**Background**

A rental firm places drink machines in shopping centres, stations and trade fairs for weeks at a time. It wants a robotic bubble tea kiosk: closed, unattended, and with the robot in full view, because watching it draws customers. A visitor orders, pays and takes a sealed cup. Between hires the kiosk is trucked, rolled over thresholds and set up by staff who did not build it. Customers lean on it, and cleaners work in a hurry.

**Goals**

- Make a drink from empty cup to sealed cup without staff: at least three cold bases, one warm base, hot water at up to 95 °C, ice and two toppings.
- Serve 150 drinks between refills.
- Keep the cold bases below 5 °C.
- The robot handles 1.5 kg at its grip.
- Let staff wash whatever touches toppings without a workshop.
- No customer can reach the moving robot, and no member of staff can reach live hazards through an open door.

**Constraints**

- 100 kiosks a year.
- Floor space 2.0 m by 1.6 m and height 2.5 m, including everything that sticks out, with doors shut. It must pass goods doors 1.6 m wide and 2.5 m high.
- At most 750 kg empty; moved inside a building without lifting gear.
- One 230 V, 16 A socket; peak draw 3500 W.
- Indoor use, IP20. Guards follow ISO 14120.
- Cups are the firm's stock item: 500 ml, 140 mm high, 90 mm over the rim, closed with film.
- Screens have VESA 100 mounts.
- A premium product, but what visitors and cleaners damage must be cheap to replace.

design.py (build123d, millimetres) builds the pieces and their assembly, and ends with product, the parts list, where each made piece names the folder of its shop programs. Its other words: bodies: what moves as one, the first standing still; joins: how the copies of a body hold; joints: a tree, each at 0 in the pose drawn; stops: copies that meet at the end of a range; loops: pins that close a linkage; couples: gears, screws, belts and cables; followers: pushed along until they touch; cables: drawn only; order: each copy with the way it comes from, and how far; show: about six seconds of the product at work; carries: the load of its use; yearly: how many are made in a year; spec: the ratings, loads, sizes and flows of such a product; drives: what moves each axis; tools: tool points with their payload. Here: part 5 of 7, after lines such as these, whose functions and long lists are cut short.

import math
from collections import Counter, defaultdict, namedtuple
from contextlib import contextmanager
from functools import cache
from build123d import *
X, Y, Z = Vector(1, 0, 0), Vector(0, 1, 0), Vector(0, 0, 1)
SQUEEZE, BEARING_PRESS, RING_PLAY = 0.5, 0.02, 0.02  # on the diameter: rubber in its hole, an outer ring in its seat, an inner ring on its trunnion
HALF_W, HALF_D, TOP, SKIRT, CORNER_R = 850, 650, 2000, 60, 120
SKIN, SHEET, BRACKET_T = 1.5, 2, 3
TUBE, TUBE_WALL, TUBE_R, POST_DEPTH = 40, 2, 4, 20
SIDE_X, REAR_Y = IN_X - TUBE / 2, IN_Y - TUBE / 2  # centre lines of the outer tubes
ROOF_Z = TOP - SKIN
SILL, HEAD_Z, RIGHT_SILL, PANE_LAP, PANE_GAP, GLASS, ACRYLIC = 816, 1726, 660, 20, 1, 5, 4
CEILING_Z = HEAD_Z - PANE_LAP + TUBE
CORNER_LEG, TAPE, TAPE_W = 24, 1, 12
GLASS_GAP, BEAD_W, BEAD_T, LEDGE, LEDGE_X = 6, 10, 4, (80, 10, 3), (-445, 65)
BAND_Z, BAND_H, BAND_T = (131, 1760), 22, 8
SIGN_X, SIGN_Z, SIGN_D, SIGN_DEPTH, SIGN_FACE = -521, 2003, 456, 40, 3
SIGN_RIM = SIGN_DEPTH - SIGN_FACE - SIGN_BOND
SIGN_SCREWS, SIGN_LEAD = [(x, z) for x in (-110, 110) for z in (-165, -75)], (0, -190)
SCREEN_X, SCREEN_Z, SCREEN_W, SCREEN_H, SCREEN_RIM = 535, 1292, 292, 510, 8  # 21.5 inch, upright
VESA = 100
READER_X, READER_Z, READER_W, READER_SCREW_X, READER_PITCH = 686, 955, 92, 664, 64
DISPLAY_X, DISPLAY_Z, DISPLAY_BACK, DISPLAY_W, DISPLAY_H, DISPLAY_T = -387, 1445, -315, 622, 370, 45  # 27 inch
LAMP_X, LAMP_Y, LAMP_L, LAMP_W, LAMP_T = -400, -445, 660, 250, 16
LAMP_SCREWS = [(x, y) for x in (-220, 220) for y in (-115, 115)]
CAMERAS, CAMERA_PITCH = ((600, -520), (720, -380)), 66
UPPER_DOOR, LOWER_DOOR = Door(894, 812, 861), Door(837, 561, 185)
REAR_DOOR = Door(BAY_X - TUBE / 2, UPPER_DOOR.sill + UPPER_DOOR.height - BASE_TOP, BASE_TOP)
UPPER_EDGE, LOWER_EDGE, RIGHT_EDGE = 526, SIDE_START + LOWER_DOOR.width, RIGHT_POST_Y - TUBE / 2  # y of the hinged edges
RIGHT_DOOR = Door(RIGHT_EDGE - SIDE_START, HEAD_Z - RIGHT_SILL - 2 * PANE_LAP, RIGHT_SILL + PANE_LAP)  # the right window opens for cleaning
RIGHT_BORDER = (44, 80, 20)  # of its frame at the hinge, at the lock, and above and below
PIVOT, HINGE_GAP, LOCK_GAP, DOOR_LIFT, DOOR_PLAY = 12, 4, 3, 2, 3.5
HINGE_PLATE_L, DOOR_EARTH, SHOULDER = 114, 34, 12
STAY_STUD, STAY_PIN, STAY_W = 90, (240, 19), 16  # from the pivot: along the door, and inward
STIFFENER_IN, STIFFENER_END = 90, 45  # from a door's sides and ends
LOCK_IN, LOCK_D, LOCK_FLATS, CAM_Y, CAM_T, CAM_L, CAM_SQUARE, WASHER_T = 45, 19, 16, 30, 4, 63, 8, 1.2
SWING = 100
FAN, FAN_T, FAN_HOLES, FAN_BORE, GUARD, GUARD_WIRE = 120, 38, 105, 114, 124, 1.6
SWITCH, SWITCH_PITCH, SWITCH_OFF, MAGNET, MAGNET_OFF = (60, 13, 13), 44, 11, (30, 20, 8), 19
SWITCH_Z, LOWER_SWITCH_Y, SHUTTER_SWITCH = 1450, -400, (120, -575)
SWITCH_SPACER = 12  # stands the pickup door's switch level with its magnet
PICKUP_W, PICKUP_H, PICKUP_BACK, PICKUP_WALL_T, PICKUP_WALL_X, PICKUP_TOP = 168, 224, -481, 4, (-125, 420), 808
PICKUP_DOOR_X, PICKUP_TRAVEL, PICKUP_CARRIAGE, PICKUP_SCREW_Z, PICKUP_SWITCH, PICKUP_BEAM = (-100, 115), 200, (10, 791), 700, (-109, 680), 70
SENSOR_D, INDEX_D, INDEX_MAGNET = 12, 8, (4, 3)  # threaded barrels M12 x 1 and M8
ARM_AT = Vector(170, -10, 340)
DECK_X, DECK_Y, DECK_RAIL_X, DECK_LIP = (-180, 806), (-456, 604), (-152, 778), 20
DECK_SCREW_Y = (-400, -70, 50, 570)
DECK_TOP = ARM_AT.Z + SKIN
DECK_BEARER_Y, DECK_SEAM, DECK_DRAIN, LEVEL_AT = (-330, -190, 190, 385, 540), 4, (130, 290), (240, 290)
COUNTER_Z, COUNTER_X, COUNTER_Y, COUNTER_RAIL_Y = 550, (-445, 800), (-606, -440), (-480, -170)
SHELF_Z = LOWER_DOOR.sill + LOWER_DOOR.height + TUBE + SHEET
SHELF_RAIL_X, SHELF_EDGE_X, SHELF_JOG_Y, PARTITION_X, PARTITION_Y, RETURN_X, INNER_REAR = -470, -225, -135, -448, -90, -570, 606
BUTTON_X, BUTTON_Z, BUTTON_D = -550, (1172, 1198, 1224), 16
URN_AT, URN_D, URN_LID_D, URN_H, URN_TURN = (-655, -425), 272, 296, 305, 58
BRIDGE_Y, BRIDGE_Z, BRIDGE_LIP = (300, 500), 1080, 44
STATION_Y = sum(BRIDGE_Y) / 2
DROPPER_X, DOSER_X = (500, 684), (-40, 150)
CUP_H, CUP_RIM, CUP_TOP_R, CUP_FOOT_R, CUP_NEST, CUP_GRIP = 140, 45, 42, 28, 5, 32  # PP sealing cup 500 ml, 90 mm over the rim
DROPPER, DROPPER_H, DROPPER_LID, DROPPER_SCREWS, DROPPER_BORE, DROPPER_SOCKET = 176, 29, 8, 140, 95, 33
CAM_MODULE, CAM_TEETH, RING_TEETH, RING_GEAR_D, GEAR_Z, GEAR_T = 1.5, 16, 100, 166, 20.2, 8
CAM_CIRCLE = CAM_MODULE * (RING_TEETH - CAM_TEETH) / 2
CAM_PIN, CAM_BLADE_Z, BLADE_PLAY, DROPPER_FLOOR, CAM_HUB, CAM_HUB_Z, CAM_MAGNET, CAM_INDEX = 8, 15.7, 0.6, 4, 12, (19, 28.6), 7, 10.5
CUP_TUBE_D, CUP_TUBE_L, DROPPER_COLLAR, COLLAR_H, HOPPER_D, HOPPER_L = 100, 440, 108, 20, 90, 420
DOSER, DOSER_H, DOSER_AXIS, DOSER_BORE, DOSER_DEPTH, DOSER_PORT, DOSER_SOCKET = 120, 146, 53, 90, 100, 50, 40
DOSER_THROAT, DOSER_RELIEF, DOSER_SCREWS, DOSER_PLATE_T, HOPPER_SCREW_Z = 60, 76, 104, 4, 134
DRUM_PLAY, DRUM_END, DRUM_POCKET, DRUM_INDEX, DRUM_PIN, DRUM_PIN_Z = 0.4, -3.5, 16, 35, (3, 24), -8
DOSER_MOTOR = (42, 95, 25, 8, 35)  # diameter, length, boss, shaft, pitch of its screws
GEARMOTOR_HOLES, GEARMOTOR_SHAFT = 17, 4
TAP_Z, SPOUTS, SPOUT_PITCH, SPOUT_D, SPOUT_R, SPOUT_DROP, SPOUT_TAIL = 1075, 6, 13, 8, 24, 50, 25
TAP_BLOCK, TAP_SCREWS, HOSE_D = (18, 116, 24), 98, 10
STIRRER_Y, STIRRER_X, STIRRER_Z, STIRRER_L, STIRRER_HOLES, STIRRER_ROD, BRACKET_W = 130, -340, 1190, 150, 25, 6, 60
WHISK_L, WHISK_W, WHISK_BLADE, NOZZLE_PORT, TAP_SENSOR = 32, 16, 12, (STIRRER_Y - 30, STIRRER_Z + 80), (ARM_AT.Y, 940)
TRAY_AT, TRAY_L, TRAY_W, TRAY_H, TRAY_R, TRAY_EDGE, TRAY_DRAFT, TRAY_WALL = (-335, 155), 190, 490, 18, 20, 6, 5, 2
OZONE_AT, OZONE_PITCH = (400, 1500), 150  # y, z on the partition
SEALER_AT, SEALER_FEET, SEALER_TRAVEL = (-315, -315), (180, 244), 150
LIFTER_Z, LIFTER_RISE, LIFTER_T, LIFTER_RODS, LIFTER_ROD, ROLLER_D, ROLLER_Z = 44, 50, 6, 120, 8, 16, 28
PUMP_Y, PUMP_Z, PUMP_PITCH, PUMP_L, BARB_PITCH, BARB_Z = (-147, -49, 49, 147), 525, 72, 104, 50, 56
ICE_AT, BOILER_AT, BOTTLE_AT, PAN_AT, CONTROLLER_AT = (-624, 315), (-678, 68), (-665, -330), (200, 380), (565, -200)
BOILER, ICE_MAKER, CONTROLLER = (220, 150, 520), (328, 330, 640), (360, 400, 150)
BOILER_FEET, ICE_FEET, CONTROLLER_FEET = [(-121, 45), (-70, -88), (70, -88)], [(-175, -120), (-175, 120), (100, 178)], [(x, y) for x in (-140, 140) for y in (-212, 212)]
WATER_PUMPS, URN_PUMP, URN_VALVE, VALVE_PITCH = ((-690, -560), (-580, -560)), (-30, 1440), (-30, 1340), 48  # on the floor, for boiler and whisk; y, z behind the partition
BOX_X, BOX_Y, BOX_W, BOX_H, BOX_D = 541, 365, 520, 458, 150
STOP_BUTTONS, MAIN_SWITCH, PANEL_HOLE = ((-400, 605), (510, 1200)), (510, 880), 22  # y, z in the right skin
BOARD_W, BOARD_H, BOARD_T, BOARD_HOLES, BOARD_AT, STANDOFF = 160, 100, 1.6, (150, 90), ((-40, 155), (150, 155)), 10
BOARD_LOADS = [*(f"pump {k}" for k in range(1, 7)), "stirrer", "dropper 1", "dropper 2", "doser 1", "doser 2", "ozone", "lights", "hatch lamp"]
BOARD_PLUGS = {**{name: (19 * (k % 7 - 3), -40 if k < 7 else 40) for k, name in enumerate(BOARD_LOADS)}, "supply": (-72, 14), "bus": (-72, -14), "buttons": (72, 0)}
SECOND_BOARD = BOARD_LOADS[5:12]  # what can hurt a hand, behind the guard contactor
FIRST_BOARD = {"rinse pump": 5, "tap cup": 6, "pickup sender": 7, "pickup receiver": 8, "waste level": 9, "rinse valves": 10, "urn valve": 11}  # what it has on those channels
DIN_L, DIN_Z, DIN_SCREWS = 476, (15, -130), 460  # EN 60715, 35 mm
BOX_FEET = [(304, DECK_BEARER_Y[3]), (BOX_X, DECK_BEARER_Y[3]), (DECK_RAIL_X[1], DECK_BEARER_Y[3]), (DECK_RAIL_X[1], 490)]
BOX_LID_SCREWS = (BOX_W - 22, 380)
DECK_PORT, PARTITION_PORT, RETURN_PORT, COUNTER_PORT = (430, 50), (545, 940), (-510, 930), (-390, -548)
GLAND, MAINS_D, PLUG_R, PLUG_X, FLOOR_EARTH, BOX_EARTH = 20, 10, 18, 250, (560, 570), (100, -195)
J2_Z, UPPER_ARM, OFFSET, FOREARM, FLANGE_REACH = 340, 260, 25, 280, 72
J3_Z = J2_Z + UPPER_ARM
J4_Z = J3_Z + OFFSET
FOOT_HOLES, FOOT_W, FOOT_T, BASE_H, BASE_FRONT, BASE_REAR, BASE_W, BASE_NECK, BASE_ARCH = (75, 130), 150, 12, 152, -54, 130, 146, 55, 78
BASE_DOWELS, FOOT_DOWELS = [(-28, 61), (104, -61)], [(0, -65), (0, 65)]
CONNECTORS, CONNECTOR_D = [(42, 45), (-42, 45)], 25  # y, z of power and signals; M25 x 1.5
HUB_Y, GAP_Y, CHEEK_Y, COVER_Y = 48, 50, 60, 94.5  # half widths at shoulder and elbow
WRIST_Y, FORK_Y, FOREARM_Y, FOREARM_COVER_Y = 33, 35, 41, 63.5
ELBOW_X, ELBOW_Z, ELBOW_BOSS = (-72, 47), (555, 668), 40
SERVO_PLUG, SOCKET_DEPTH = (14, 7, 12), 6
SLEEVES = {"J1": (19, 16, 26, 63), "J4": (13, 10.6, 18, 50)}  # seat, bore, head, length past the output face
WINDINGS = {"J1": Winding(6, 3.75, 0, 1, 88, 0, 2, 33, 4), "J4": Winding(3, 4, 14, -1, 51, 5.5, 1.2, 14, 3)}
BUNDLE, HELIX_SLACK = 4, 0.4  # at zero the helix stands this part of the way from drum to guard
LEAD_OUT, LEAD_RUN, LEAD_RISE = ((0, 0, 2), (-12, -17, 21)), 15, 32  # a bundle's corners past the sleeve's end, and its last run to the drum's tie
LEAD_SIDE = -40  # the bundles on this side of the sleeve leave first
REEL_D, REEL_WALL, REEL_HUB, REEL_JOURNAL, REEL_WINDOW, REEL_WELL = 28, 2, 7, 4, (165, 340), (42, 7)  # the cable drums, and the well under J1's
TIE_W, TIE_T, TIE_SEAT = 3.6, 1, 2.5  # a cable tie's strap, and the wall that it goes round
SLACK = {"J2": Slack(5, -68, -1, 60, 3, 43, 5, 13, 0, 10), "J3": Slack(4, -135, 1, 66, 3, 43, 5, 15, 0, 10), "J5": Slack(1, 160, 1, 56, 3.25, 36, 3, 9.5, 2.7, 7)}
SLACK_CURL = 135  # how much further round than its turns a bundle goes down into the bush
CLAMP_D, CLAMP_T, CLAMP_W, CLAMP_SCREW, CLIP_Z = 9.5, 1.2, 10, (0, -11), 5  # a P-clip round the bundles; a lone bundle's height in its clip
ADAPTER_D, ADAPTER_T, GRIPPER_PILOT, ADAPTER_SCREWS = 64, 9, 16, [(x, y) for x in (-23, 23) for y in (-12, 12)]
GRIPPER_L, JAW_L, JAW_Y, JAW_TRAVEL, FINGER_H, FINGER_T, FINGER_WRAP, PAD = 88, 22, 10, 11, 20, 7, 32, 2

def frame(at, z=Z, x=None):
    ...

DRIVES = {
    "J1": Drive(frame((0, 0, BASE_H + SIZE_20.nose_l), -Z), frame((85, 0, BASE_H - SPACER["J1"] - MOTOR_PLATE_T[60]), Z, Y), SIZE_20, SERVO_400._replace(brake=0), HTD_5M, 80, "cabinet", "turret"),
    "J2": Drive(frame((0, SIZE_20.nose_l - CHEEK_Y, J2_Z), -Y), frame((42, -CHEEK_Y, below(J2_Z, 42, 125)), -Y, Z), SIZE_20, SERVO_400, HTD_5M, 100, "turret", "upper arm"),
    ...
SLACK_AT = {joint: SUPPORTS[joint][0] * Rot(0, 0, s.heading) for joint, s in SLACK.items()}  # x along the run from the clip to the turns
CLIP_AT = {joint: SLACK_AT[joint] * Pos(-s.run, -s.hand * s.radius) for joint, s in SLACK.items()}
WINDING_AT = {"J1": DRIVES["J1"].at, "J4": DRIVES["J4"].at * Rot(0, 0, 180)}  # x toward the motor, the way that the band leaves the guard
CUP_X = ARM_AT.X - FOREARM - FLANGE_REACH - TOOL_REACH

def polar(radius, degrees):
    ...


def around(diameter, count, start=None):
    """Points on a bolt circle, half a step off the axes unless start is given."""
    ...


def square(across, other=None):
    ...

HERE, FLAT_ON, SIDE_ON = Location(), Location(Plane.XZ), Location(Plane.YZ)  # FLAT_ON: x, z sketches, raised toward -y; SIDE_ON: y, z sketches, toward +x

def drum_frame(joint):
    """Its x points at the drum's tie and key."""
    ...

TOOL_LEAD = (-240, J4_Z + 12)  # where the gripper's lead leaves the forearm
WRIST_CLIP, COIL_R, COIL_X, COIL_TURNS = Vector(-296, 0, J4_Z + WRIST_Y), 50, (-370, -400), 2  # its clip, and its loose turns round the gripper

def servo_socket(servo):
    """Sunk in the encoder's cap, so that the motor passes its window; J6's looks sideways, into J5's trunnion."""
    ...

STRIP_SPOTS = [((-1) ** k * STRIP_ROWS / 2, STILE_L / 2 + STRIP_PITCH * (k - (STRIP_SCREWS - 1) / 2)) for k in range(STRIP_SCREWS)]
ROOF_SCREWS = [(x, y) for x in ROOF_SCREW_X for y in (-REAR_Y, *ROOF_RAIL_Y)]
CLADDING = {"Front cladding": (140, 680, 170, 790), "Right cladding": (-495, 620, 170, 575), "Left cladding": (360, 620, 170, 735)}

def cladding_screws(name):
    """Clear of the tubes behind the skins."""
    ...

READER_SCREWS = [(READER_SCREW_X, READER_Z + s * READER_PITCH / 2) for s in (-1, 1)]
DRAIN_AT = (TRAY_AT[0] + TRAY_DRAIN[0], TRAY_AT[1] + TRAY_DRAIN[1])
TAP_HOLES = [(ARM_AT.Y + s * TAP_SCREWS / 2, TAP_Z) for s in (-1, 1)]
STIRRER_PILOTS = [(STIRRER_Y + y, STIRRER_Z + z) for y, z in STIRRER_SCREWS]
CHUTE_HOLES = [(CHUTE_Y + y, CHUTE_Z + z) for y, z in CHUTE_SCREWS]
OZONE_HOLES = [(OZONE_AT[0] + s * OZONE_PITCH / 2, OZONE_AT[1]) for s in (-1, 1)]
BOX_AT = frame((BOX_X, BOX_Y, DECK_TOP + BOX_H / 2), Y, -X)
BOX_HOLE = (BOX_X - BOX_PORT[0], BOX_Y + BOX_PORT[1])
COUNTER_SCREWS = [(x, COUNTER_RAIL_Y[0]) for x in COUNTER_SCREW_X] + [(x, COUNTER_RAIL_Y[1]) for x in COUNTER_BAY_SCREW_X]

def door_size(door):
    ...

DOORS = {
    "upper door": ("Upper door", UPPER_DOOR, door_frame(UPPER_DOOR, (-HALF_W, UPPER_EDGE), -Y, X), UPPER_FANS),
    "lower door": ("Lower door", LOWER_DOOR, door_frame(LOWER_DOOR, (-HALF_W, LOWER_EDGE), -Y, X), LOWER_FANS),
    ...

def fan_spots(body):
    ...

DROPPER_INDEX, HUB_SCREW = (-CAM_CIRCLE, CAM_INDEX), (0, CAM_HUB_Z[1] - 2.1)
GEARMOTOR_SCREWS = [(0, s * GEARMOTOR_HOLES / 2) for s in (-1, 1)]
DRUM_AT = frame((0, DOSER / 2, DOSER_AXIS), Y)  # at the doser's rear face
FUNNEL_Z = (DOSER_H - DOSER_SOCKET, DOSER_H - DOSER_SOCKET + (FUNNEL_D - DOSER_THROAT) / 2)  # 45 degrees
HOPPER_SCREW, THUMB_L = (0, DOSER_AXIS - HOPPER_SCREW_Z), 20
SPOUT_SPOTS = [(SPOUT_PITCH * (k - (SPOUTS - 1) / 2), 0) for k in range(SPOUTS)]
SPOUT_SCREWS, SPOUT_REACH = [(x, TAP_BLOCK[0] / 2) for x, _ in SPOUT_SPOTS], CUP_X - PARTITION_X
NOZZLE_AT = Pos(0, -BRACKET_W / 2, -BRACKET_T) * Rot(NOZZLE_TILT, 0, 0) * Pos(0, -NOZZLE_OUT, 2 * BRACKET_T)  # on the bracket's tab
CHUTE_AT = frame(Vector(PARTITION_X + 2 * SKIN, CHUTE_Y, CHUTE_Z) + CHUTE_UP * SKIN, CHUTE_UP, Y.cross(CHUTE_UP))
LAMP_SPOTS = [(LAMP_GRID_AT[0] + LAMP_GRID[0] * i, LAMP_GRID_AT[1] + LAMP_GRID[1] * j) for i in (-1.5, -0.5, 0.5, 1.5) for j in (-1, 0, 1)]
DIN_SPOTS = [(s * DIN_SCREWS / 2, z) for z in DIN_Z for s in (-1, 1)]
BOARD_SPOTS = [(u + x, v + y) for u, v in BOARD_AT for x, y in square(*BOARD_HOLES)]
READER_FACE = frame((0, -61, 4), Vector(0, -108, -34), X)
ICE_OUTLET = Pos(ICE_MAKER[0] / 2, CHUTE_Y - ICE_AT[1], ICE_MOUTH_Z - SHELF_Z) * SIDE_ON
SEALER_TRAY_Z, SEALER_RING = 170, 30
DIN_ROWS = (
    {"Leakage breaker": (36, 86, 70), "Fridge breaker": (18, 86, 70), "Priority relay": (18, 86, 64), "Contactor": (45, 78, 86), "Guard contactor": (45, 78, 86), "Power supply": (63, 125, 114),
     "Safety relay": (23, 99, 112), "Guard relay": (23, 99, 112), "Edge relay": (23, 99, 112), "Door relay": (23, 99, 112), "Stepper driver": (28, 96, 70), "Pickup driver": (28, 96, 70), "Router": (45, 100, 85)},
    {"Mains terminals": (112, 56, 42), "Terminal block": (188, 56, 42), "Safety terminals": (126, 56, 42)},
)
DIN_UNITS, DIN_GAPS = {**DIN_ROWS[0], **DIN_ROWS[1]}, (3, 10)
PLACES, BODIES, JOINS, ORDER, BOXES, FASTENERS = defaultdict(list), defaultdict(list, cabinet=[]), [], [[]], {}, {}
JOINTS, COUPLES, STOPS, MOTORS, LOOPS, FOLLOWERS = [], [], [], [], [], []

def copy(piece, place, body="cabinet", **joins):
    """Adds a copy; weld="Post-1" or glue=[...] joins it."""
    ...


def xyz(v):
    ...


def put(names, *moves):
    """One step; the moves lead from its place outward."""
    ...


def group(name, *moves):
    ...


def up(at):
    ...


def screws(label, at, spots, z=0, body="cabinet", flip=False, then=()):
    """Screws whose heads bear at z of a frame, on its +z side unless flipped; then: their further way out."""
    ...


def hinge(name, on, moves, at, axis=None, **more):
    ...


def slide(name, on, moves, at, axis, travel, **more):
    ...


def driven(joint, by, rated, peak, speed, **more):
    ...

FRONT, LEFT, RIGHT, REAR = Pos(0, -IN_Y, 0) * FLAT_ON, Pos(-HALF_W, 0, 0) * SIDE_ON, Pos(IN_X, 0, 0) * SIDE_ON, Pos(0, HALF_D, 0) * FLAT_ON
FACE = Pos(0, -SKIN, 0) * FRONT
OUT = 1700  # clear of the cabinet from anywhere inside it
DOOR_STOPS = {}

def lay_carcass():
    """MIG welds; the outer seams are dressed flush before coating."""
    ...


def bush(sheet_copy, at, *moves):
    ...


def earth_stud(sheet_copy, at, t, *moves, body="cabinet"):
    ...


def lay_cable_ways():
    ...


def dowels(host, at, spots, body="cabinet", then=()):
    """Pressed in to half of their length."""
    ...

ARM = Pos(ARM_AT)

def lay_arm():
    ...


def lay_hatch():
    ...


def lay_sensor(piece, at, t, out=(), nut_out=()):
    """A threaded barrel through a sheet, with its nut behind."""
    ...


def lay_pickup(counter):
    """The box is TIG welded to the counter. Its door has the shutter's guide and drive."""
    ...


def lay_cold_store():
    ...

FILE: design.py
def lay_service_bay():
    wall, shelf = Pos(PARTITION_X, 0, 0) * SIDE_ON, Pos(0, 0, SHELF_Z)
    put(copy("Ice chute", CHUTE_AT), X * OUT)
    screws("TAPPING 4.2x9.5", wall, CHUTE_HOLES, -SHEET, flip=True)
    with group("tap", X * OUT):
        at = wall * Pos(ARM_AT.Y, TAP_Z, 0)
        put(copy("Tap block", at))
        put([copy("Spout", Pos(PARTITION_X, ARM_AT.Y + y, TAP_Z)) for y, _ in SPOUT_SPOTS], X * 60)
        screws("ISO4026 M4x8", at * FLAT_ON, SPOUT_SCREWS, -SPOUT_D / 2 - 8, flip=True)
    screws("TAPPING 4.2x25", wall, TAP_HOLES, TAP_BLOCK[0])
    at = Pos(STIRRER_X, STIRRER_Y, STIRRER_Z)
    with group("stirrer", X * OUT):
        put(copy("Stirrer bracket", at))
        lay_sensor("Rinse nozzle", at * NOZZLE_AT, BRACKET_T)
        motor = put([copy("Stirrer motor", at * Pos(0, 0, BRACKET_T)), copy("Stirrer motor shaft", at * Pos(0, 0, BRACKET_T), "stirrer")], Z * 30)
        screws("ISO4762 M3x8", at, around(STIRRER_HOLES, 2, 90), flip=True)
        put(copy("Coupling", at * Pos(0, 0, -4), "stirrer"), Z * -30)
        screws("ISO4026 M4x5", at * SIDE_ON, [(0, -10)], 7, "stirrer")
        with group("whisk", Z * -30):
            rod = put(copy("Stirrer rod", at * Pos(0, 0, -16 - STIRRER_L), "stirrer"))
            put(copy("Stirrer disc", at * Pos(0, 0, -16 - STIRRER_L), "stirrer", weld=rod), Z * -20)
        screws("ISO4026 M4x5", at * SIDE_ON, [(0, -22)], STIRRER_ROD / 2 + 5, "stirrer")
    screws("TAPPING 4.2x9.5", wall, STIRRER_PILOTS, BRACKET_T)
    hinge("stirrer", "cabinet", "stirrer", at)
    driven("stirrer", motor, 0.05, 0.15, 10800)
    lay_sensor("Cup sensor", wall * Pos(*TAP_SENSOR, 0), SHEET, [X * OUT], [X * -500])
    for piece, spot, along, feet in (("Pump", URN_PUMP, Y, around(PUMP_PITCH, 2, 0)), ("Urn valve", URN_VALVE, Z, around(VALVE_PITCH, 2, 90))):
        place = frame((PARTITION_X - SHEET, *spot), -X, along)
        put(copy(piece, place), X * -500)
        screws("TAPPING 4.2x9.5", place, feet, 4)
    put(copy("Ozone generator", wall * Pos(*OZONE_AT, 0)), X * 80, Y * 400)
    screws("TAPPING 4.2x9.5", wall, OZONE_HOLES, 2)
    put([copy("Push button", Pos(BUTTON_X, PARTITION_Y, z) * FLAT_ON) for z in BUTTON_Z], Y * -OUT)
    put([copy("Button nut", Pos(BUTTON_X, PARTITION_Y + SHEET, z) * frame((0, 0, 0), Y)) for z in BUTTON_Z], Y * 40, X * -400)
    with group("drip tray", Z * 75, X * 400, Y * -1200):
        pan = put(copy("Drip tray", shelf * Pos(*TRAY_AT, 0), rests="Shelf-1"))
        put(copy("Drain fitting", shelf * Pos(*DRAIN_AT, TRAY_WALL), press=pan), Z * 40)
    for piece, spot, feet in (("Ice maker", ICE_AT, ICE_FEET), ("Boiler", BOILER_AT, BOILER_FEET)):
        put(copy(piece, shelf * Pos(*spot, 0)), Z * 90, X * -500)
        screws("TAPPING 4.2x9.5", shelf * Pos(*spot, 0), feet, SHEET, then=(Z * 110, X * -500))
    put(copy("Ice spout", shelf * Pos(*ICE_AT, 0) * ICE_OUTLET, press="Ice maker-1"), X * OUT)
    put(copy("Hose sleeve", frame((BOILER_AT[0] + BOILER[0] / 2, ARM_AT.Y + SPOUT_SPOTS[-1][0], TAP_Z), X), glue="Boiler-1"), X * 2, Z * 250, X * -500)  # over the hot hose


def lay_urn():
    """It goes in and out by the upper door, with its bail turned along the way, and stands between three stops."""
    at = Pos(*URN_AT, SHELF_Z) * Rot(0, 0, URN_TURN)
    put([copy("Urn foot", at, rests="Shelf-1"), copy("Urn", at), copy("Urn lid", at)], Z * 15, X * 10, Y * 163, Z * 70, Vector(-95, 75, 0), X * -400)
    ORDER[-1][-1]["turn"] = {"at": xyz(at.position), "axis": xyz(Z), "angle": -URN_TURN}


def thumb_screws(at, spots, z, *then):
    put([copy("Thumb screw", at * Pos(*spot, z)) for spot in spots], up(at) * (THUMB_L + 6), *then)


def lay_gearmotor(at, body):
    return [copy("Gearmotor", at), copy("Gearmotor shaft", at, body)]


def lay_stations():
    for k, x in enumerate(DROPPER_X, 1):
        at, top, way = Pos(x, STATION_Y, BRIDGE_Z), DROPPER_H + DROPPER_LID, (Z * 70, Y * 400)
        cams = [f"dropper {k} cam {n}" for n in range(1, 5)]
        places = [at * Rot(0, 0, 90 * n) * Pos(CAM_CIRCLE, 0, 0) * Rot(0, 0, 180) for n in range(4)]
        put(copy("Dropper housing", at), *way)
        pinions = put([copy("Dropper drive cam" if body == cams[0] else "Dropper cam", p, body) for p, body in zip(places, cams)], *way)
        put(copy("Index magnet", places[2] * Pos(0, CAM_MAGNET, CAM_HUB_Z[1] - INDEX_MAGNET[1]), cams[2], glue=pinions[2]), *way)
        ring = put(copy("Dropper ring", at, f"dropper {k} ring"), *way)
        with group(f"dropper {k} lid", *way):
            lid = put(copy("Dropper lid", at))
            motor = put(lay_gearmotor(places[0] * Pos(0, 0, top), cams[0]), Z * 40)
            screws("ISO4762 M3x8", places[0], GEARMOTOR_SCREWS, DROPPER_H + 4, flip=True)
            put(copy("Cam hub", places[0], cams[0]), Z * -30)
            screws("ISO4026 M3x4", places[0] * SIDE_ON, [HUB_SCREW], GEARMOTOR_SHAFT / 2 - 0.5 + 4, cams[0])
            put(copy("Index sensor", at * Pos(*DROPPER_INDEX, top)), Z * 40)
        screws("ISO4762 M4x50", at, square(DROPPER_SCREWS), top, then=(Z * 70, Y * 400))
        put([copy("Lock nut M4", at * Pos(u, v, -SHEET - 5)) for u, v in square(DROPPER_SCREWS)], Z * -60, Y * 400)
        with group(f"magazine {k}", Z * 185, Y * 152, Z * -120, Y * 300):
            put(copy("Cup tube", at * Pos(0, 0, DROPPER_SOCKET), rests=lid))
            put(copy("Cup stack", at * Pos(0, 0, CAM_BLADE_Z)), Z * 700)
        hinge(f"dropper {k} ring", "cabinet", f"dropper {k} ring", at * Pos(0, 0, GEAR_Z + GEAR_T / 2))
        for place, body, pinion in zip(places, cams, pinions):
            hinge(body, "cabinet", body, place * Pos(0, 0, GEAR_Z))
            ring_joint = f"dropper {k} ring"
            COUPLES.append({"follows": ring_joint, "drive": body, "ratio": CAM_TEETH / RING_TEETH, "between": [ring, pinion]} if body == cams[0] else {"follows": body, "drive": ring_joint, "ratio": RING_TEETH / CAM_TEETH, "between": [pinion, ring]})
        driven(cams[0], motor, 0.8, 2, 180)
    for k, x in enumerate(DOSER_X, 1):
        at, body = Pos(x, STATION_Y, BRIDGE_Z), f"doser {k}"
        axis = at * DRUM_AT * Rot(0, 0, -90)
        with group(f"doser {k}", Z * 10, *[X * -90] * (x < 0), Y * 400):
            block = put(copy("Doser body", at))
            with group(f"doser {k} drum", Y * 130):
                drum = put(copy("Doser drum", axis, body))
                put(copy("Index magnet", axis * Pos(DRUM_INDEX, 0, DRUM_END - INDEX_MAGNET[1]), body, press=drum), Y * 20)
            with group(f"doser {k} drive", Y * 40):
                put(copy("Doser plate", at * DRUM_AT))
                motor = put([copy("Doser motor", axis * Pos(0, 0, DOSER_PLATE_T)), copy("Doser motor shaft", axis * Pos(0, 0, DOSER_PLATE_T), body)], Y * 30)
                screws("ISO7380 M3x8", axis, around(DOSER_MOTOR[4], 2, 90), flip=True)
                put(copy("Index sensor", axis * Pos(DRUM_INDEX, 0, DOSER_PLATE_T)), Y * 120)
            thumb_screws(at * DRUM_AT, around(DOSER_SCREWS, 2, 0), DOSER_PLATE_T)
            put(copy("Doser seal", at, press=block), Z * 80)
            hopper = put(copy("Hopper", at * Pos(0, 0, FUNNEL_Z[1] - 2 * SQUEEZE)), Z * 40)
            thumb_screws(at * DRUM_AT, [HOPPER_SCREW], THUMB_L - (DOSER - HOPPER_D) / 2)
            put(copy("Hopper lid", at * Pos(0, 0, FUNNEL_Z[1] - 2 * SQUEEZE + HOPPER_L), press=hopper), Z * 20)
        thumb_screws(at * Rot(180, 0, 0), around(DOSER_SCREWS, 2, 0), SHEET, Z * -60, X * -50, Y * 400)
        hinge(body, "cabinet", body, axis)
        driven(body, motor, 3, 6, 120)


def lay_control_box():
    inside = BOX_AT * Pos(0, 0, SKIN)
    with group("control box", Z * 30, Y * 400):
        box = put(copy("Control box", BOX_AT))
        earth_stud(box, BOX_AT * Pos(*BOX_EARTH, 0), SKIN, Y * 200)
        for s in (-1, 1):
            bush(box, frame((*BOX_HOLE, BOX_AT.position.Z + s * (BOX_H / 2 - SKIN)), -s * Z), Y * 200)
        put([copy("Standoff", BOX_AT * Pos(*p, 0), press=box) for p in BOARD_SPOTS], Y * -30)
        put([copy("Station board", BOX_AT * Pos(*spot, STANDOFF)) for spot in BOARD_AT], Y * 200)
        screws("ISO7380 M3x6", BOX_AT, BOARD_SPOTS, STANDOFF + BOARD_T)
        rails = put([copy("DIN rail", inside * Pos(0, z, 0)) for z in DIN_Z], Y * 200)
        screws("TAPPING 4.2x9.5", inside, DIN_SPOTS, 1)
        for rail, z, units, gap in zip(rails, DIN_Z, DIN_ROWS, DIN_GAPS):
            x = (gap - sum(size[0] + gap for size in units.values())) / 2
            for name, (width, _, _) in units.items():
                DIN_AT[name] = inside * Pos(x + width / 2, z, 0)
                put(copy(name, DIN_AT[name], snap=rail), Y * 200)
                x += width + gap
        put([copy("Lamp button", BOX_AT * Pos(*p, 0) * Rot(180, 0, 0)) for p in LAMP_SPOTS], Y * -50)
        put([copy("Button nut", inside * Pos(*p, 0)) for p in LAMP_SPOTS], Y * 60, X * -20, Y * 200)
    for spots, inward in ((BOX_FEET[:2], X), (BOX_FEET[2:], -X)):
        screws("TAPPING 4.2x9.5", HERE, spots, DECK_TOP + SKIN, then=(inward * 10, Z * 15, Y * 400))
    put(copy("Control box lid", BOX_AT * Pos(0, 0, BOX_D)), Y * 5, Z * 30, Y * 200)
    screws("TAPPING 4.2x9.5", BOX_AT, square(*BOX_LID_SCREWS), BOX_D + SKIN)


DIN_AT = {}


def lay_chamber():
    with group("counter", Y * 22, Z * 320, Y * 150, X * 1400):
        at, spots = SWITCH_AT["shutter"], around(SWITCH_PITCH, 2, 0)
        lay_pickup(put(copy("Counter", Pos(0, 0, COUNTER_Z - SHEET))))
        put(copy("Door switch", at), Z * -30)
        screws("ISO7380 M4x25", at, spots, -SHEET, flip=True)
        put([copy("Lock nut M4", at * Pos(*spot, SWITCH[2])) for spot in spots], Z * -30)
    screws("TAPPING 4.2x9.5", HERE, COUNTER_SCREWS, COUNTER_Z, then=(Z * 400, Y * 100, X * OUT))
    put(copy("Front deck", Pos(0, 0, ARM_AT.Z)), Z * 30, Y * 50, Z * 340, X * 1200)
    with group("rear deck", Z * 380, Y * -290, X * 1200):
        rear = put(copy("Rear deck", Pos(0, 0, ARM_AT.Z)))
        put(copy("Drain fitting", Pos(*DECK_DRAIN, DECK_TOP), press=rear), Z * 40)
        lay_sensor("Level sensor", Pos(*LEVEL_AT, DECK_TOP), SKIN)
    dowels("Pedestal plate-1", ARM, FOOT_DOWELS, then=(Z * 400, X * OUT))
    for rows, out in ((DECK_SCREW_Y[:-1], (Z * 560, X * OUT)), (DECK_SCREW_Y[-1:], (Z * 30, Y * 200))):
        screws("TAPPING 4.2x9.5", HERE, [(x, y) for x in DECK_RAIL_X for y in rows], DECK_TOP, then=out)
    bush("Rear deck-1", Pos(*DECK_PORT, DECK_TOP), Z * 400, X * OUT)
    bush("Counter-1", Pos(*COUNTER_PORT, COUNTER_Z), Z * 400, Y * -400)
    at = Pos(*SEALER_AT, COUNTER_Z)
    *sealer, lifter = put([copy("Cup sealer", at), copy("Sealer tray", at, "sealer tray"), copy("Sealer lifter", at, "sealer lifter")], Z * 150, X * 250, Y * 100, X * 1200)
    screws("TAPPING 4.2x9.5", at, square(*SEALER_FEET), 2)
    slide("sealer tray", "cabinet", "sealer tray", at * Pos(0, 0, SEALER_TRAY_Z), X, SEALER_TRAVEL)
    slide("sealer lifter", "sealer tray", "sealer lifter", at * Pos(SEALER_RING, 0, LIFTER_Z), Z, LIFTER_RISE)
    FOLLOWERS.append({"joint": "sealer lifter", "between": [lifter, sealer[0]], "toward": -1})
    driven("sealer tray", sealer, 40, 60, 120)


def lay_fittings():
    for turn, s, posts in ((0, 1, ["Upright-5", "Upright-2"]), (-90, -1, ["Window post-1", "Upright-1"])):
        corner, leg = Pos(s * (HALF_W - CORNER_R), CORNER_R - HALF_D, SILL + PANE_GAP) * Rot(0, 0, turn), Pos(0, SKIN - CORNER_R, 0) * FLAT_ON
        reach = CORNER_LEG - PANE_GAP - TAPE_W / 2
        places = (corner * leg * Pos(-reach, 0, 0), corner * Rot(0, 0, 90) * leg * Pos(reach, 0, 0))
        tapes = [put(copy("Glazing tape", place, glue=post), up(place) * 40) for place, post in zip(places, posts[::s])]
        put(copy("Corner pane", corner * leg * Pos(0, 0, TAPE), glue=tapes), Vector(40 * s, -40, 0))
    ceiling = frame((0, 0, CEILING_Z), -Z)
    put(copy("Ceiling lamp", ceiling * Pos(LAMP_X, -LAMP_Y, 0)), Z * -80, X * 100, Y * -500)
    screws("TAPPING 4.2x9.5", ceiling * Pos(LAMP_X, -LAMP_Y, 0), LAMP_SCREWS, 3, then=(Z * -80, Y * -500))
    for x, y in CAMERAS:
        put(copy("Camera", ceiling * Pos(x, -y, 0)), Z * -100, Y * (-300 - y), X * 400)
        screws("TAPPING 4.2x9.5", ceiling * Pos(x, -y, 0), around(CAMERA_PITCH, 2, 0), 3)
    at = Pos(DISPLAY_X, DISPLAY_BACK - DISPLAY_T + 15, DISPLAY_Z) * FLAT_ON
    put([copy("Display", at), copy("Display glass", at * Pos(0, 0, 14))], Y * -20, X * 60, Y * -400)
    screws("ISO7380 M4x8", at, square(VESA), 15 - DISPLAY_T - SHEET, flip=True, then=(Y * 60, X * OUT))
    at = FACE * Pos(SCREEN_X, SCREEN_Z, 0)
    put([copy("Order screen", at), copy("Order screen glass", at * Pos(0, 0, 4))], Y * -80)
    screws("ISO7380 M4x8", at, square(VESA), -SKIN - TUBE - SHEET, flip=True, then=(Y * 250, X * OUT))
    at = Pos(READER_X, -HALF_D, READER_Z)
    put([copy("Payment reader", at), copy("Reader window", at * READER_FACE * Pos(0, 0, -2))], Y * -40)
    screws("ISO7380 M4x8", FRONT, READER_SCREWS, flip=True, then=(Y * 250, X * OUT))
    outside, inside = RIGHT * Pos(0, 0, SKIN), lambda spot: RIGHT * Pos(*spot, 0) * Rot(180, 0, 0)
    for spot, out in zip(STOP_BUTTONS, ((Z * 300, X * 200), (Y * 80, X * -30, Y * 200))):
        put(copy("Stop button", outside * Pos(*spot, 0)), X * 70)
        put(copy("Stop button nut", inside(spot)), X * -50, *out)
    put(copy("Main switch handle", outside * Pos(*MAIN_SWITCH, 0)), X * 40)
    put(copy("Main switch", inside(MAIN_SWITCH)), X * -60, Y * 300)


def lay_pane(piece, at, beds, body="cabinet"):
    bead = copy(piece + " bead", at, body, glue=beds)
    ORDER[-1].append({"put": [bead], "in_place": "poured"})
    put(copy(piece, at * Pos(0, 0, BEAD_T), body, glue=bead), up(at) * 40)


def lay_outside():
    """The flat panes, the bands and the sign's face are bonded with silicone, which also pots the bands' leads in their holes."""
    put([copy("Setting block", Pos(0, 0, LEDGE[2]) * place, glue=f"Pane ledge-{k}") for k, place in enumerate(PLACES["Pane ledge"], 1)], Y * -40)
    lay_pane("Front pane", FRONT, ["Window post-1", "Mullion-1", "Front rail-2", "Front rail-3"])
    for z, skin in zip(BAND_Z, ("Apron-1", "Fascia-1")):
        ORDER[-1].append({"put": [copy("Light band", Pos(0, 0, z), glue=[skin, "Left skin-1", "Right skin-1"])], "in_place": "wound"})  # unrolled round the cabinet
    at = FACE * Pos(SIGN_X, SIGN_Z, 0)
    with group("sign", Y * -60):
        back = put(copy("Sign back", at))
        rim = put(copy("Sign rim", at, weld=back), Y * -60)
        put(copy("Grommet", at * Pos(*SIGN_LEAD, SHEET), press=back), Y * -60)
        put(copy("Sign lamp", at * Pos(0, 0, SHEET), glue=back), Y * -60)
    screws("ISO7380 M5x8", at, SIGN_SCREWS, SHEET)
    bead = copy("Sign bead", at * Pos(0, 0, SIGN_RIM), glue=rim)
    ORDER[-1].append({"put": [bead], "in_place": "poured"})
    put(copy("Sign face", at * Pos(0, 0, SIGN_DEPTH - SIGN_FACE), glue=bead), Y * -30)
    x0, x1 = CLADDING["Front cladding"][:2]
    for name, place in (("Front cladding", FACE), ("Front cladding", FACE * Pos(-x0 - x1, 0, 0)), ("Right cladding", RIGHT * Pos(0, 0, SKIN))):
        put(copy(name, place), up(place) * 40)
        screws("TAPPING 4.2x9.5", place, cladding_screws(name), SKIN)
    place = LEFT * Pos(0, 0, -SKIN)
    put(copy("Left cladding", place), X * -40)
    screws("TAPPING 4.2x9.5", place, cladding_screws("Left cladding"), flip=True)
    put(copy("Roof", Pos(0, 0, ROOF_Z)), Z * 300)
    screws("TAPPING 4.2x9.5", HERE, ROOF_SCREWS, TOP)


# The hinge screws and the stay's pin are fitted from inside: their ways out, at the sill, at the head and at the stay
PIVOT_WAYS = {
    "upper door": [(X * 40, Y * 400)] * 2 + [(X * 21, Y * 600)],
    "lower door": [(X * 40, Y * 500)] * 2 + [(X * 21, Y * 800)],
    "rear left door": [(Y * -40, X * 1100, Y * 200), (Y * -93, Z * -707, X * 1100, Y * 200), (Y * -21, X * 860, Y * 200)],
    "rear right door": [(Y * -40, X * -1000, Y * -45, Z * 750, Y * -690, X * 1300), (Y * -500, X * 200), (Y * -21, X * -760, Y * -45, Z * 750, Y * -690, X * 1300)],
    "right door": [(X * -36, Y * -240, Z * 450, X * -700, Y * -900), (X * -60, Y * -240, Z * -40, X * -700, Y * -900), (X * -41, Z * 450, X * -700, Y * -900)],
}


SWITCH_AT = {
    "upper door": frame((SWITCH_OFF - SIDE_X, UPPER_EDGE - UPPER_DOOR.width, SWITCH_Z), Y, -Z),
    "lower door": frame((SWITCH_OFF - SIDE_X, LOWER_SWITCH_Y, LOWER_DOOR.sill + LOWER_DOOR.height), -Z, Y),
    "rear left door": frame((-TUBE / 2, REAR_Y - SWITCH_OFF, SWITCH_Z), -X, -Z),
    "rear right door": frame((TUBE / 2, REAR_Y - SWITCH_OFF, SWITCH_Z), X, -Z),
    "right door": frame((SIDE_X - SWITCH_OFF, LOWER_SWITCH_Y, RIGHT_DOOR.sill + RIGHT_DOOR.height), -Z, Y),
    "shutter": frame((*SHUTTER_SWITCH, COUNTER_Z - SHEET), -Z, X),
    "pickup door": frame((PICKUP_SWITCH[0], PICKUP_BACK + SWITCH_SPACER, PICKUP_SWITCH[1]), Y, -Z),
}
EARTH_AT = {}

def lay_doors():
    for body, (piece, door, at, _) in DOORS.items():
        put(copy("Door switch", SWITCH_AT[body]), up(SWITCH_AT[body]) * 40, up(at) * -100)
        screws("TAPPING 4.2x19", SWITCH_AT[body], around(SWITCH_PITCH, 2, 0), SWITCH[2], then=(up(at) * -100,))
        (width, height), lock = door_size(door), f"{body} lock"
        pivot, key = at * Pos(PIVOT - width / 2, 0, PIVOT), at * Pos(width / 2 - LOCK_IN, 0, 0)
        rail, (x, y, _) = "Rear door rail" if piece == "Rear door" else piece + " rail", pivot.position
        for n, (level, way) in enumerate(((door.sill, Z), (door.sill + door.height, -Z)), 1):
            put(copy("Rivet nut", frame((x, y, level), way), crimp=f"{rail}-{n}"), way * 30, up(at) * -60)
        along = Plane(at).x_dir
        stud, pin = (Vector(x, y, door.sill) + along * u + up(at) * v for u, v in ((STAY_STUD, 0), STAY_PIN))
        stay_at, stay_body = frame(stud + Z * (DOOR_LIFT + SKIN + BRACKET_T), Z, pin - stud), f"{body} stay"
        put(copy("Rivet nut", Pos(pin), crimp=f"{rail}-1"), Z * 30, up(at) * -80)
        with group(body, up(at) * -120):
            leaf = put(copy(piece, at, body))
            seats = [frame((x, y, door.sill + DOOR_LIFT + height / 2 + s * (SKIN - height / 2)), Z * s, Plane(at).x_dir) for s in (1, -1)]
            put(copy("Hinge plate", seats[1], body, weld=leaf), up(at) * 40)
            upright = lambda x: at * Pos(x, 0, SKIN + POST_DEPTH / 2) * Rot(0, 0, 90) * Pos(STIFFENER_END - door.height / 2, 0, 0)
            if door is REAR_DOOR:
                put([copy("Door stiffener", upright(s * (width / 2 - STIFFENER_IN)), body, weld=leaf) for s in (-1, 1)], up(at) * 40)
            if door is RIGHT_DOOR:
                stile = upright(RIGHT_BORDER[0] - TUBE / 2 - width / 2)
                put(copy("Door stile", stile, body, weld=leaf), up(at) * 40)
            with group(f"{body} earth", up(at) * 40):
                EARTH_AT[body] = seats[0] * Pos(DOOR_EARTH, 0, 0)
                doubler = put(copy("Hinge plate", seats[0], body, weld=leaf))
                earth_stud(doubler, EARTH_AT[body], BRACKET_T, body=body)
                put(copy("Stay stud", seats[0] * Pos(STAY_STUD, 0, 0), body, press=doubler), Z * -20)
            stay = put(copy("Door stay", stay_at, stay_body), Z * 15, up(at) * 60)
            put(copy("Lock nut M5", stay_at * Pos(0, 0, SHEET + 0.2), body), Z * 12, up(at) * 60)
            if door is RIGHT_DOOR:
                strip = stile * Pos(0, 0, POST_DEPTH / 2) * Rot(0, 0, -90)
                put(copy("Glazing strip", strip, body), up(at) * 30)
                screws("TAPPING 4.2x9.5", strip, STRIP_SPOTS, SKIN, body)
                lay_pane("Right pane", at * Rot(180, 0, 0), leaf, body)
            gap = DOOR_LIFT + DOOR_PLAY if door in (LOWER_DOOR, RIGHT_DOOR) else LOCK_GAP
            put(copy("Switch magnet", Pos(up(at) * -MAGNET_OFF) * SWITCH_AT[body] * Pos(0, 0, gap + SKIN), body, glue=leaf), up(at) * 40)
            for spot in fan_spots(body):
                place = at * Pos(*spot, 0)
                put(copy("Fan", place * Pos(0, 0, SKIN), body), up(at) * 60)
                put(copy("Fan guard", place * Rot(180, 0, 0), body), up(at) * -30)
                screws("ISO7380 M4x16", place, square(FAN_HOLES), -6, body, True)
                put(copy("Finger guard", place * Pos(0, 0, SKIN + FAN_T), body), up(at) * 30)
                screws("ISO7380 M4x8", place, square(FAN_HOLES), SKIN + FAN_T + GUARD_WIRE, body)
            barrel, plug = put([copy("Lock barrel", key, body), copy("Lock plug", key, lock)], up(at) * -60)
            put(copy("Lock nut", key * Pos(0, 0, SKIN), body), up(at) * 60)
        for level, way, out in zip((door.sill, door.sill + door.height), (Z, -Z), PIVOT_WAYS[body]):
            put(copy("Pivot screw", frame((x, y, level), way) * Pos(0, 0, DOOR_LIFT)), way * 20, *out)
        catch = put(copy("Pivot screw", Pos(pin + Z * DOOR_LIFT)), Z * 20, *PIVOT_WAYS[body][2])
        out = {"Rear door": (Y * -400, X * OUT), "Right door": (X * -600, Y * -400)}.get(piece, (Z * 150, Y * 1300))
        put(copy("Lock cam", key * Pos(0, 0, PIVOT + CAM_Y), lock), up(at) * 4, *out)
        put(copy("Cam washer", key * Pos(0, 0, PIVOT + CAM_Y + CAM_T), lock), up(at) * 4, *out)
        screws("ISO7380 M5x10", key, [(0, 0)], PIVOT + CAM_Y + CAM_T + WASHER_T, lock, then=(out[0] - up(at) * 8, out[1]))
        hinge(lock, body, lock, key, holds_by=[barrel, plug])
        hinge(body, "cabinet", body, pivot, Plane(at).y_dir, range=[0, SWING], after={lock: 180})
        STOPS.append({"joint": body, "at": 0, "between": [leaf, DOOR_STOPS[body]]})
        STOPS.append({"joint": body, "at": SWING, "between": [stay, catch]})
        hinge(stay_body, body, stay_body, stay_at)
        LOOPS.append({"between": [stay_body, "cabinet"], "type": "slot", "at": xyz((pin.X, pin.Y, stay_at.position.Z + SHEET / 2)), "axis": xyz(Z), "along": xyz((pin - stud).normalized())})


lay_carcass()
lay_cable_ways()
lay_hatch()
lay_cold_store()
lay_service_bay()
lay_chamber()
with group("arm", Z * 10, X * 330, Y * -200, Z * 340, X * 1000):
    lay_arm()
    put(copy("Cup", Pos(CUP_X, ARM_AT.Y, ARM_AT.Z + J4_Z + CUP_GRIP), "cup"), Z * CUP_H)
CUP_AWAY = Vector(-SEALER_TRAVEL, 0, 2 - LIFTER_RISE)  # the way that the sealer's tray takes the cup out of the open fingers
slide("cup", "tool", "cup", PLACES["Cup"][0], CUP_AWAY.normalized(), CUP_AWAY.length, comes_out=True, holds_by=["Finger pad-1", "Cup-1"], after={"right jaw": JAW_TRAVEL, "J2": -40, "J3": 20, "J5": 20})
for side in (-1, 1):
    screws("ISO4017 M8x25", ARM, [p for p in square(*FOOT_HOLES) if p[1] * side > 0], FOOT_T, then=(Y * 60 * side, Z * 400, X * OUT))
ORDER[0].append({"put": [copy("Deck sealant", ARM, glue=["Front deck-1", "Rear deck-1"])], "in_place": "poured"})
lay_control_box()
lay_stations()
lay_fittings()
lay_urn()
lay_doors()
lay_outside()


# ---------------------------------------------------------------- Cables and hoses
# 230 V 16 A: mains plug, gland, main switch. The refrigerator (120 W) has a breaker of its own. The leakage breaker feeds the mains
#   terminals, and these the power supply (480 W), through the contactor the arm controller (1200 W), and through the contactor and the
#   guard contactor the sealer (400 W) and the ice maker (400 W). The boiler (1500 W) has its live from the priority relay through the
#   guard contactor's fourth pole, and shares the sealer's neutral. The priority relay holds it off while the rest draws over 7 A:
#   the peak is 2600 W without it, and 3230 W with it. Earth goes to studs on the frame,
#   in the control box and on each door.
# 24 V 20 A (18 A with all on) from the power supply through fuse terminals: the four safety relays, router, screens, reader, cameras and
#   fans (the lower two blow in, the upper two out); through the contactor's third pole the first station board, and from there
#   through the door relay the shutter's driver, and through the guard contactor the second station board and the pickup door's driver.
# J1 to J6: a servo drive each in the arm controller (3 A, 9 A at peak). In the arm each motor has a laced bundle of 4 mm without a jacket:
#   ETFE cores of 600 V, four of 1.1 for phases and earth and six of 0.8 for encoder and brake. They fill 38% of J1's sleeve and 43% of
#   J4's, and lie still in them: those joints only wind and unwind the turns between a drum's tie and its guard's, where the bundles are
#   laced side by side. J2, J3 and J5 wind and unwind three loose turns each, between a clip on the cheek and the trunnion's bush.
#   The crimped contacts are threaded before they go into the plugs. The base's power connector takes 18 phases, earth, four brakes
#   and their return (24 of 26 poles); the signal connector 24 encoder cores, their screen and the gripper's 24 V 0.5 A and RS485
#   (29 of 35). The encoders count turns without power. Zeros are set with the gauge pin on J2, J3 and J5, with a square on the milled
#   cheeks on J1 and J4, and on the flange's dowel on J6.
# First station board, a fuse and a MOSFET each (2 A; the lights 5 A): five drink pumps, the whisk's rinse pump, the rinse valves, the urn's
#   valve, lights and hatch lamp. Its inputs are the buttons, the cup sensor at the tap, the light barrier in the pickup box, and the
#   waste pan's level, which at 6 l stops sales, rinsing and the ice maker; the other 4 l take what ice is left.
# Second station board: the boiler's pump, stirrer, two droppers and two dosers (their encoders come back in the same cable) and ozone.
#   Its inputs are the index sensors of droppers and dosers.
# Shutter and pickup door: a stepper with encoder on a driver each, 90 N at most. The edge relay reads the shutter's sensing edge, and
#   turns the shutter back at a touch (ISO 14120 allows 150 N for a guard that opens again).
# The order screen's computer runs the kiosk: video to the display, USB to the reader, and through the router the cameras and the arm
#   controller and, by RS485, the station boards, stepper drivers, sealer, boiler and ice maker.
# Stop buttons: two channels to the safety relay, which drops the contactor. Guards: two channels through the switches
#   of the five doors to the door relay, and through its contacts and the switch of the shutter or the pickup door, one of which must be
#   shut, to the guard relay. The door relay turns a closing shutter back, and 0.5 s later takes its driver's power. The guard relay takes
#   the arm's torque off and drops the guard contactor (sealer, boiler, ice maker, pickup door, second station board); the first board then runs only cold rinsing, while a button is held.
#   Both are stops of category 1: the servos brake at once (J1 from full speed in 0.2 s), and 0.5 s later the power goes and the brakes
#   close. If the mains fail, the drives short the windings of J1 and J6.

CABLES = []


def cable(d, *corners, finish="black rubber", bend=4.5):
    """Straight runs between corners, a point, (body, point) or (body, point, bend), with bends of so many diameters or what the runs leave room for."""
    bodies, points, bends = zip(*((c[0], Vector(c[1]), (*c, bend)[2]) if isinstance(c, tuple) and isinstance(c[0], str) else ("cabinet", Vector(c), bend) for c in corners))
    runs = [q - p for p, q in zip(points, points[1:])]
    slopes = [0, *(math.tan(math.radians(a.get_angle(b)) / 2) for a, b in zip(runs, runs[1:])), 0]
    room = [0.98 * run.length / max(a + b, 1e-6) for run, a, b in zip(runs, slopes, slopes[1:])]
    through = [(bodies[0], points[0], runs[0])]
    for k in range(1, len(runs)):
        back = slopes[k] * min(bends[k] * d, room[k - 1], room[k])
        through += [(bodies[k], points[k] + run.normalized() * back * s, run) for run, s in ((runs[k - 1], -1), (runs[k], 1))[back < 0.5:]]
    through.append((bodies[-1], points[-1], runs[-1]))
    CABLES.append({"d": d, "finish": finish, "through": [[body, xyz(p), xyz(way.normalized())] for body, p, way in through]})


def loom(*points):
    """Shared corners, shifted so that the next cable lies beside the others."""
    k = len(CABLES)
    shift = Vector(*polar(4 + 3 * (k % 4), 137.5 * k), 4 * (k % 7 - 3))
    return [Vector(p) + shift for p in points]


def lead(at, *lengths):
    """A point on a frame, and others along its z."""
    return [(at * Pos(0, 0, z)).position for z in lengths]


WIRE_DEPTH = 130  # the wires cross the control box over its units


def terminal(unit, side, across=0, rise=28):
    _, height, depth = DIN_UNITS[unit]
    return [(DIN_AT[unit] * Pos(across, side * (height / 2 + y), z)).position for y, z in ((0, depth / 2), (rise, depth / 2), (rise, WIRE_DEPTH))]


def plug(name, board=0):
    name, board = (BOARD_LOADS[FIRST_BOARD[name]], 0) if name in FIRST_BOARD else (name, 1 if name in SECOND_BOARD else board)
    return lead(BOX_AT * Pos(*BOARD_AT[board], 0) * Pos(*BOARD_PLUGS[name], 0), STANDOFF + BOARD_T, WIRE_DEPTH)


def back(points):
    return points[::-1]


def winding(joint, spots):
    """For each bundle, by a point of its run through the sleeve: its corners from the guard's tongue, round the turns and into the sleeve."""
    drive, w, drum, length = DRIVES[joint], WINDINGS[joint], drum_frame(joint), SLEEVES[joint][3]
    tight, wide, count = (REEL_D + BUNDLE) / 2, (w.bore - BUNDLE) / 2, round(8 * w.turns)
    point = lambda at, x, y, z: (ARM * at * Pos(x, w.hand * y, z)).position
    spots = [(x, w.hand * y) for spot in spots for x, y, _ in [(drum.inverse() * Pos(spot)).position]]
    rows, ways = sorted(spots, key=lambda spot: -Vector(spot).dot(Vector(polar(1, LEAD_SIDE)))), []
    for u, v in spots:
        row = BUNDLE * rows.index((u, v))
        z, way = length + LEAD_RISE + row, [(drive.moves, point(drum, u + x, v + y, length + rise + row)) for x, y, rise in LEAD_OUT]
        way.append((drive.moves, point(drum, tight, -LEAD_RUN, z)))
        for t in ((n + 0.5) / 8 for n in range(count)):
            slack = HELIX_SLACK * min(2 * t, 1) + (1 - HELIX_SLACK) * max(2 * (t - w.turns) + 1, 0) if w.lead else t / w.turns
            slack, run = (0, 0) if t < 1 / 8 else (1, w.turns) if t > w.turns - 1 / 8 else (slack, t)
            x, y = polar((tight + (wide - tight) * slack) / math.cos(math.pi / 8), 360 * (t - w.turns) - 90)
            way.append((drive.moves if t < w.turns / 2 else drive.on, point(WINDING_AT[joint], x - w.shift * slack, y, z + w.lead * run), 12))
        ways.append(back(way))
    return ways


def slack_turns(joint, k):
    """The corners of the k-th bundle from the cheek. The turns are greased, and the clip is closed with the joint in the middle of its range."""
    s, body = SLACK[joint], DRIVES[joint].on
    point = lambda radius, degrees, z: (ARM * SLACK_AT[joint] * Pos(*polar(radius, s.hand * degrees), z)).position
    aside, high = sorted(around(CLAMP_D - BUNDLE, s.bundles, 30))[k]
    spot = (aside, CLAMP_D / 2 + CLAMP_T + high) if s.bundles > 1 else (0, CLIP_Z)
    way = [(body, (ARM * CLIP_AT[joint] * Pos(x, *spot)).position) for x in (-CLAMP_W, CLAMP_W)]
    for t in ((n + 0.5) / 8 for n in range(round(8 * s.turns) + k)):
        degrees, z = 360 * t - 90, s.height + BUNDLE * k + s.rise * t
        way.append((body, point((s.radius - s.pitch * t) / math.cos(math.pi / 8), degrees, z), 12))
    return [*way, (body, point(s.eye, degrees + SLACK_CURL, z))]


def lay_arm_harness():
    on = lambda body, x, y, z: (body, ARM_AT + Vector(x, y, z))
    inlet, run = BASE_REAR - 11, COVER_Y - 16
    (port_y, port_z), (signal_y, signal_z) = CONNECTORS
    socket = lambda joint, room: [(DRIVES[joint].on, p) for p in lead(ARM * DRIVES[joint].motor * servo_socket(DRIVES[joint].servo), room, SERVO_PLUG[2] - SOCKET_DEPTH)]
    cable(4, on("cabinet", inlet, port_y, port_z - 7), on("cabinet", 100, 40, port_z - 7), on("cabinet", 85, 40, 12), on("cabinet", 85, SERVO_PLUG[0] / 2, 12))
    x, y, z = PLACES["J1 cable tie"][1].position - ARM_AT
    cable(6, on("cabinet", inlet, signal_y, signal_z), on("cabinet", 50, -44, signal_z), on("cabinet", 51, 24, z), on("cabinet", x + TIE_W / 2, y - 6, z))  # the signal cores join their bundles at the guard's tie
    cable(3, on("cabinet", inlet, signal_y, signal_z - 7), on("cabinet", 100, -40, signal_z - 7), on("cabinet", 85, -40, 12), on("cabinet", 85, -SERVO_PLUG[0] / 2, 12))
    in_j1, in_j4 = around(8.6, 6, 0), around(5, 3, 30)
    spirals, helices = winding("J1", [(u, v, 0) for u, v in in_j1]), winding("J4", [(0, p, J4_Z + q) for p, q in in_j4])
    for k, name in enumerate(("J2", "J3", "J4", "J5", "J6", "gripper")):
        (u, v), row, (p, q) = in_j1[k], 4.3 * (k - 3.5), in_j4[k % 3]
        (_, y, z), (high, aside) = spirals[k][0][1] - ARM_AT, polar(4.3, 60 * k + LEAD_SIDE)
        way = [*(on("cabinet", x, port_y + aside, port_z + high) for x in (inlet, 105)), on("cabinet", 50, y, z), *spirals[k]]
        if name == "J2":
            cable(4, *way, on("turret", u, v, 208), on("turret", u, run + 4, 208), *socket(name, 24))
            continue
        way += [on("turret", u, v, 222 - v), on("turret", row - 4, CHEEK_Y + 8, 222 - v), *slack_turns("J2", k - 1), on("upper arm", row, 8, J2_Z), on("upper arm", 26 + row, 8, 400)]
        way.append(on("upper arm", 40 + row, 24, 431))
        if name == "J3":
            cable(4, *way, on("upper arm", 40 + row, 66, 431), *socket(name, 26))
            continue
        way += [on("upper arm", 40 + row, run, 431), on("upper arm", 40 + row, run, 490), *slack_turns("J3", k - 2), on("elbow", row, 44, J3_Z + 6)]
        if name == "J4":
            z = DRIVES["J4"].motor.position.Z
            cable(4, *way, on("elbow", row, 26, z + 4), on("elbow", 60, 28, z - 6), on("elbow", 60, SERVO_PLUG[0] / 2, z))
            continue
        x, y, _ = helices[k % 3][0][1] - ARM_AT
        z = J3_Z - 8 - (x - ELBOW_X[1])  # beside J4's motor, and up the guard's tongue
        way += [on("elbow", row, y, z + 6), (*on("elbow", x, y, z), 3.5), *helices[k % 3]]
        if name == "J5":
            cable(4, *way, on("forearm", -142, p, J4_Z + q), on("forearm", -146, FOREARM_Y + 4, J4_Z - 4), on("forearm", DRIVES["J5"].motor.position.X + SERVO_PLUG[1] / 2, FOREARM_Y + 4, J4_Z - 4))
            continue
        run_y, z = FOREARM_Y + 6, J4_Z - 12 if name == "J6" else TOOL_LEAD[1]
        way += [on("forearm", -142, p, J4_Z + q), on("forearm", -146, run_y, z)]
        if name == "J6":
            cable(4, *way, *slack_turns("J5", 0), socket(name, 0)[1])
        else:
            # A loop of 230 crosses J5 to the clip. Two loose turns round the gripper close up to three, or open to one, as J6 turns either way.
            clip, count = WRIST_CLIP + Z * CLIP_Z, 8 * COIL_TURNS
            coil = [on("tool", COIL_X[0] + (COIL_X[1] - COIL_X[0]) * n / count, y, J4_Z + rise) for n in range(1, count + 1) for y, rise in [polar(COIL_R / math.cos(math.pi / 8), 90 - 45 * n)]]
            loop = [on("forearm", TOOL_LEAD[0], 95, z), on("forearm", -250, 70, 715), on("wrist", -260, 0, 700), on("wrist", -270, 0, clip.Z), on("wrist", -325, 0, clip.Z), on("wrist", COIL_X[0], 0, J4_Z + ADAPTER_D / 2 + 2)]
            cable(4, *way, on("forearm", TOOL_LEAD[0], run_y, z), *loop, *coil, on("tool", COIL_X[1] - 6, 52, J4_Z + 36), on("tool", COIL_X[1] - 8, 52, J4_Z), on("tool", COIL_X[1] - 8, 27.5, J4_Z), bend=12)


def lay_box_wiring():
    mains = [("Leakage breaker", "Fridge breaker"), ("Leakage breaker", "Priority relay"), ("Contactor", "Guard contactor"), *((unit, "Mains terminals") for unit in ("Priority relay", "Contactor", "Power supply"))]
    feeds = [(unit, "Terminal block") for unit in ("Power supply", "Safety relay", "Guard relay", "Edge relay", "Contactor", "Router")] + [(unit, "Safety terminals") for unit in ("Safety relay", "Guard relay", "Edge relay")]
    links = [("Safety relay", "Contactor"), ("Guard relay", "Guard contactor"), ("Edge relay", "Stepper driver"), ("Door relay", "Stepper driver"), ("Guard contactor", "Pickup driver"), ("Stepper driver", "Router"), ("Pickup driver", "Router")]
    for pairs, d, side, finish in ((mains, 6, -1, "grey rubber"), (feeds, 4, -1, "red rubber"), (links, 4, 1, "red rubber")):
        for k, (a, b) in enumerate(pairs):
            end = terminal(b, -1, 8 * k - 32) if b in DIN_ROWS[1] else terminal(b, side, 6)
            cable(d, *terminal(a, side, -6), *back(end), finish=finish)
    cable(6, *terminal("Contactor", 1, 14), *back(terminal("Guard contactor", -1, 14)), finish="red rubber")
    for board, contactor in enumerate(("Contactor", "Guard contactor")):
        cable(6, *plug("supply", board), *back(terminal(contactor, 1, 14)), finish="red rubber")
        cable(4, *plug("bus", board), *back(terminal("Router", 1, -14)))
    for spot in LAMP_SPOTS:
        cable(3, *lead(BOX_AT * Pos(*spot, 0), 24, 75), *back(plug("buttons")))
    cable(4, *lead(BOX_AT * Pos(*BOX_EARTH, 0), 12, 70), *back(terminal("Mains terminals", -1, 45)), finish="green rubber")

def lay_door_relay():
    """With the boiler's live to the guard contactor. Laid last, as a loom places each cable by its number."""
    for a, b, d, side, across, finish in (("Priority relay", "Guard contactor", 6, -1, 0, "grey rubber"), ("Contactor", "Door relay", 4, 1, 6, "red rubber"), ("Door relay", "Guard relay", 4, 1, 0, "red rubber"),
                                          ("Door relay", "Terminal block", 4, -1, 48, "red rubber"), ("Door relay", "Safety terminals", 4, -1, 48, "red rubber")):
        cable(d, *terminal(a, side, -6), *back(terminal(b, side, across)), finish=finish)
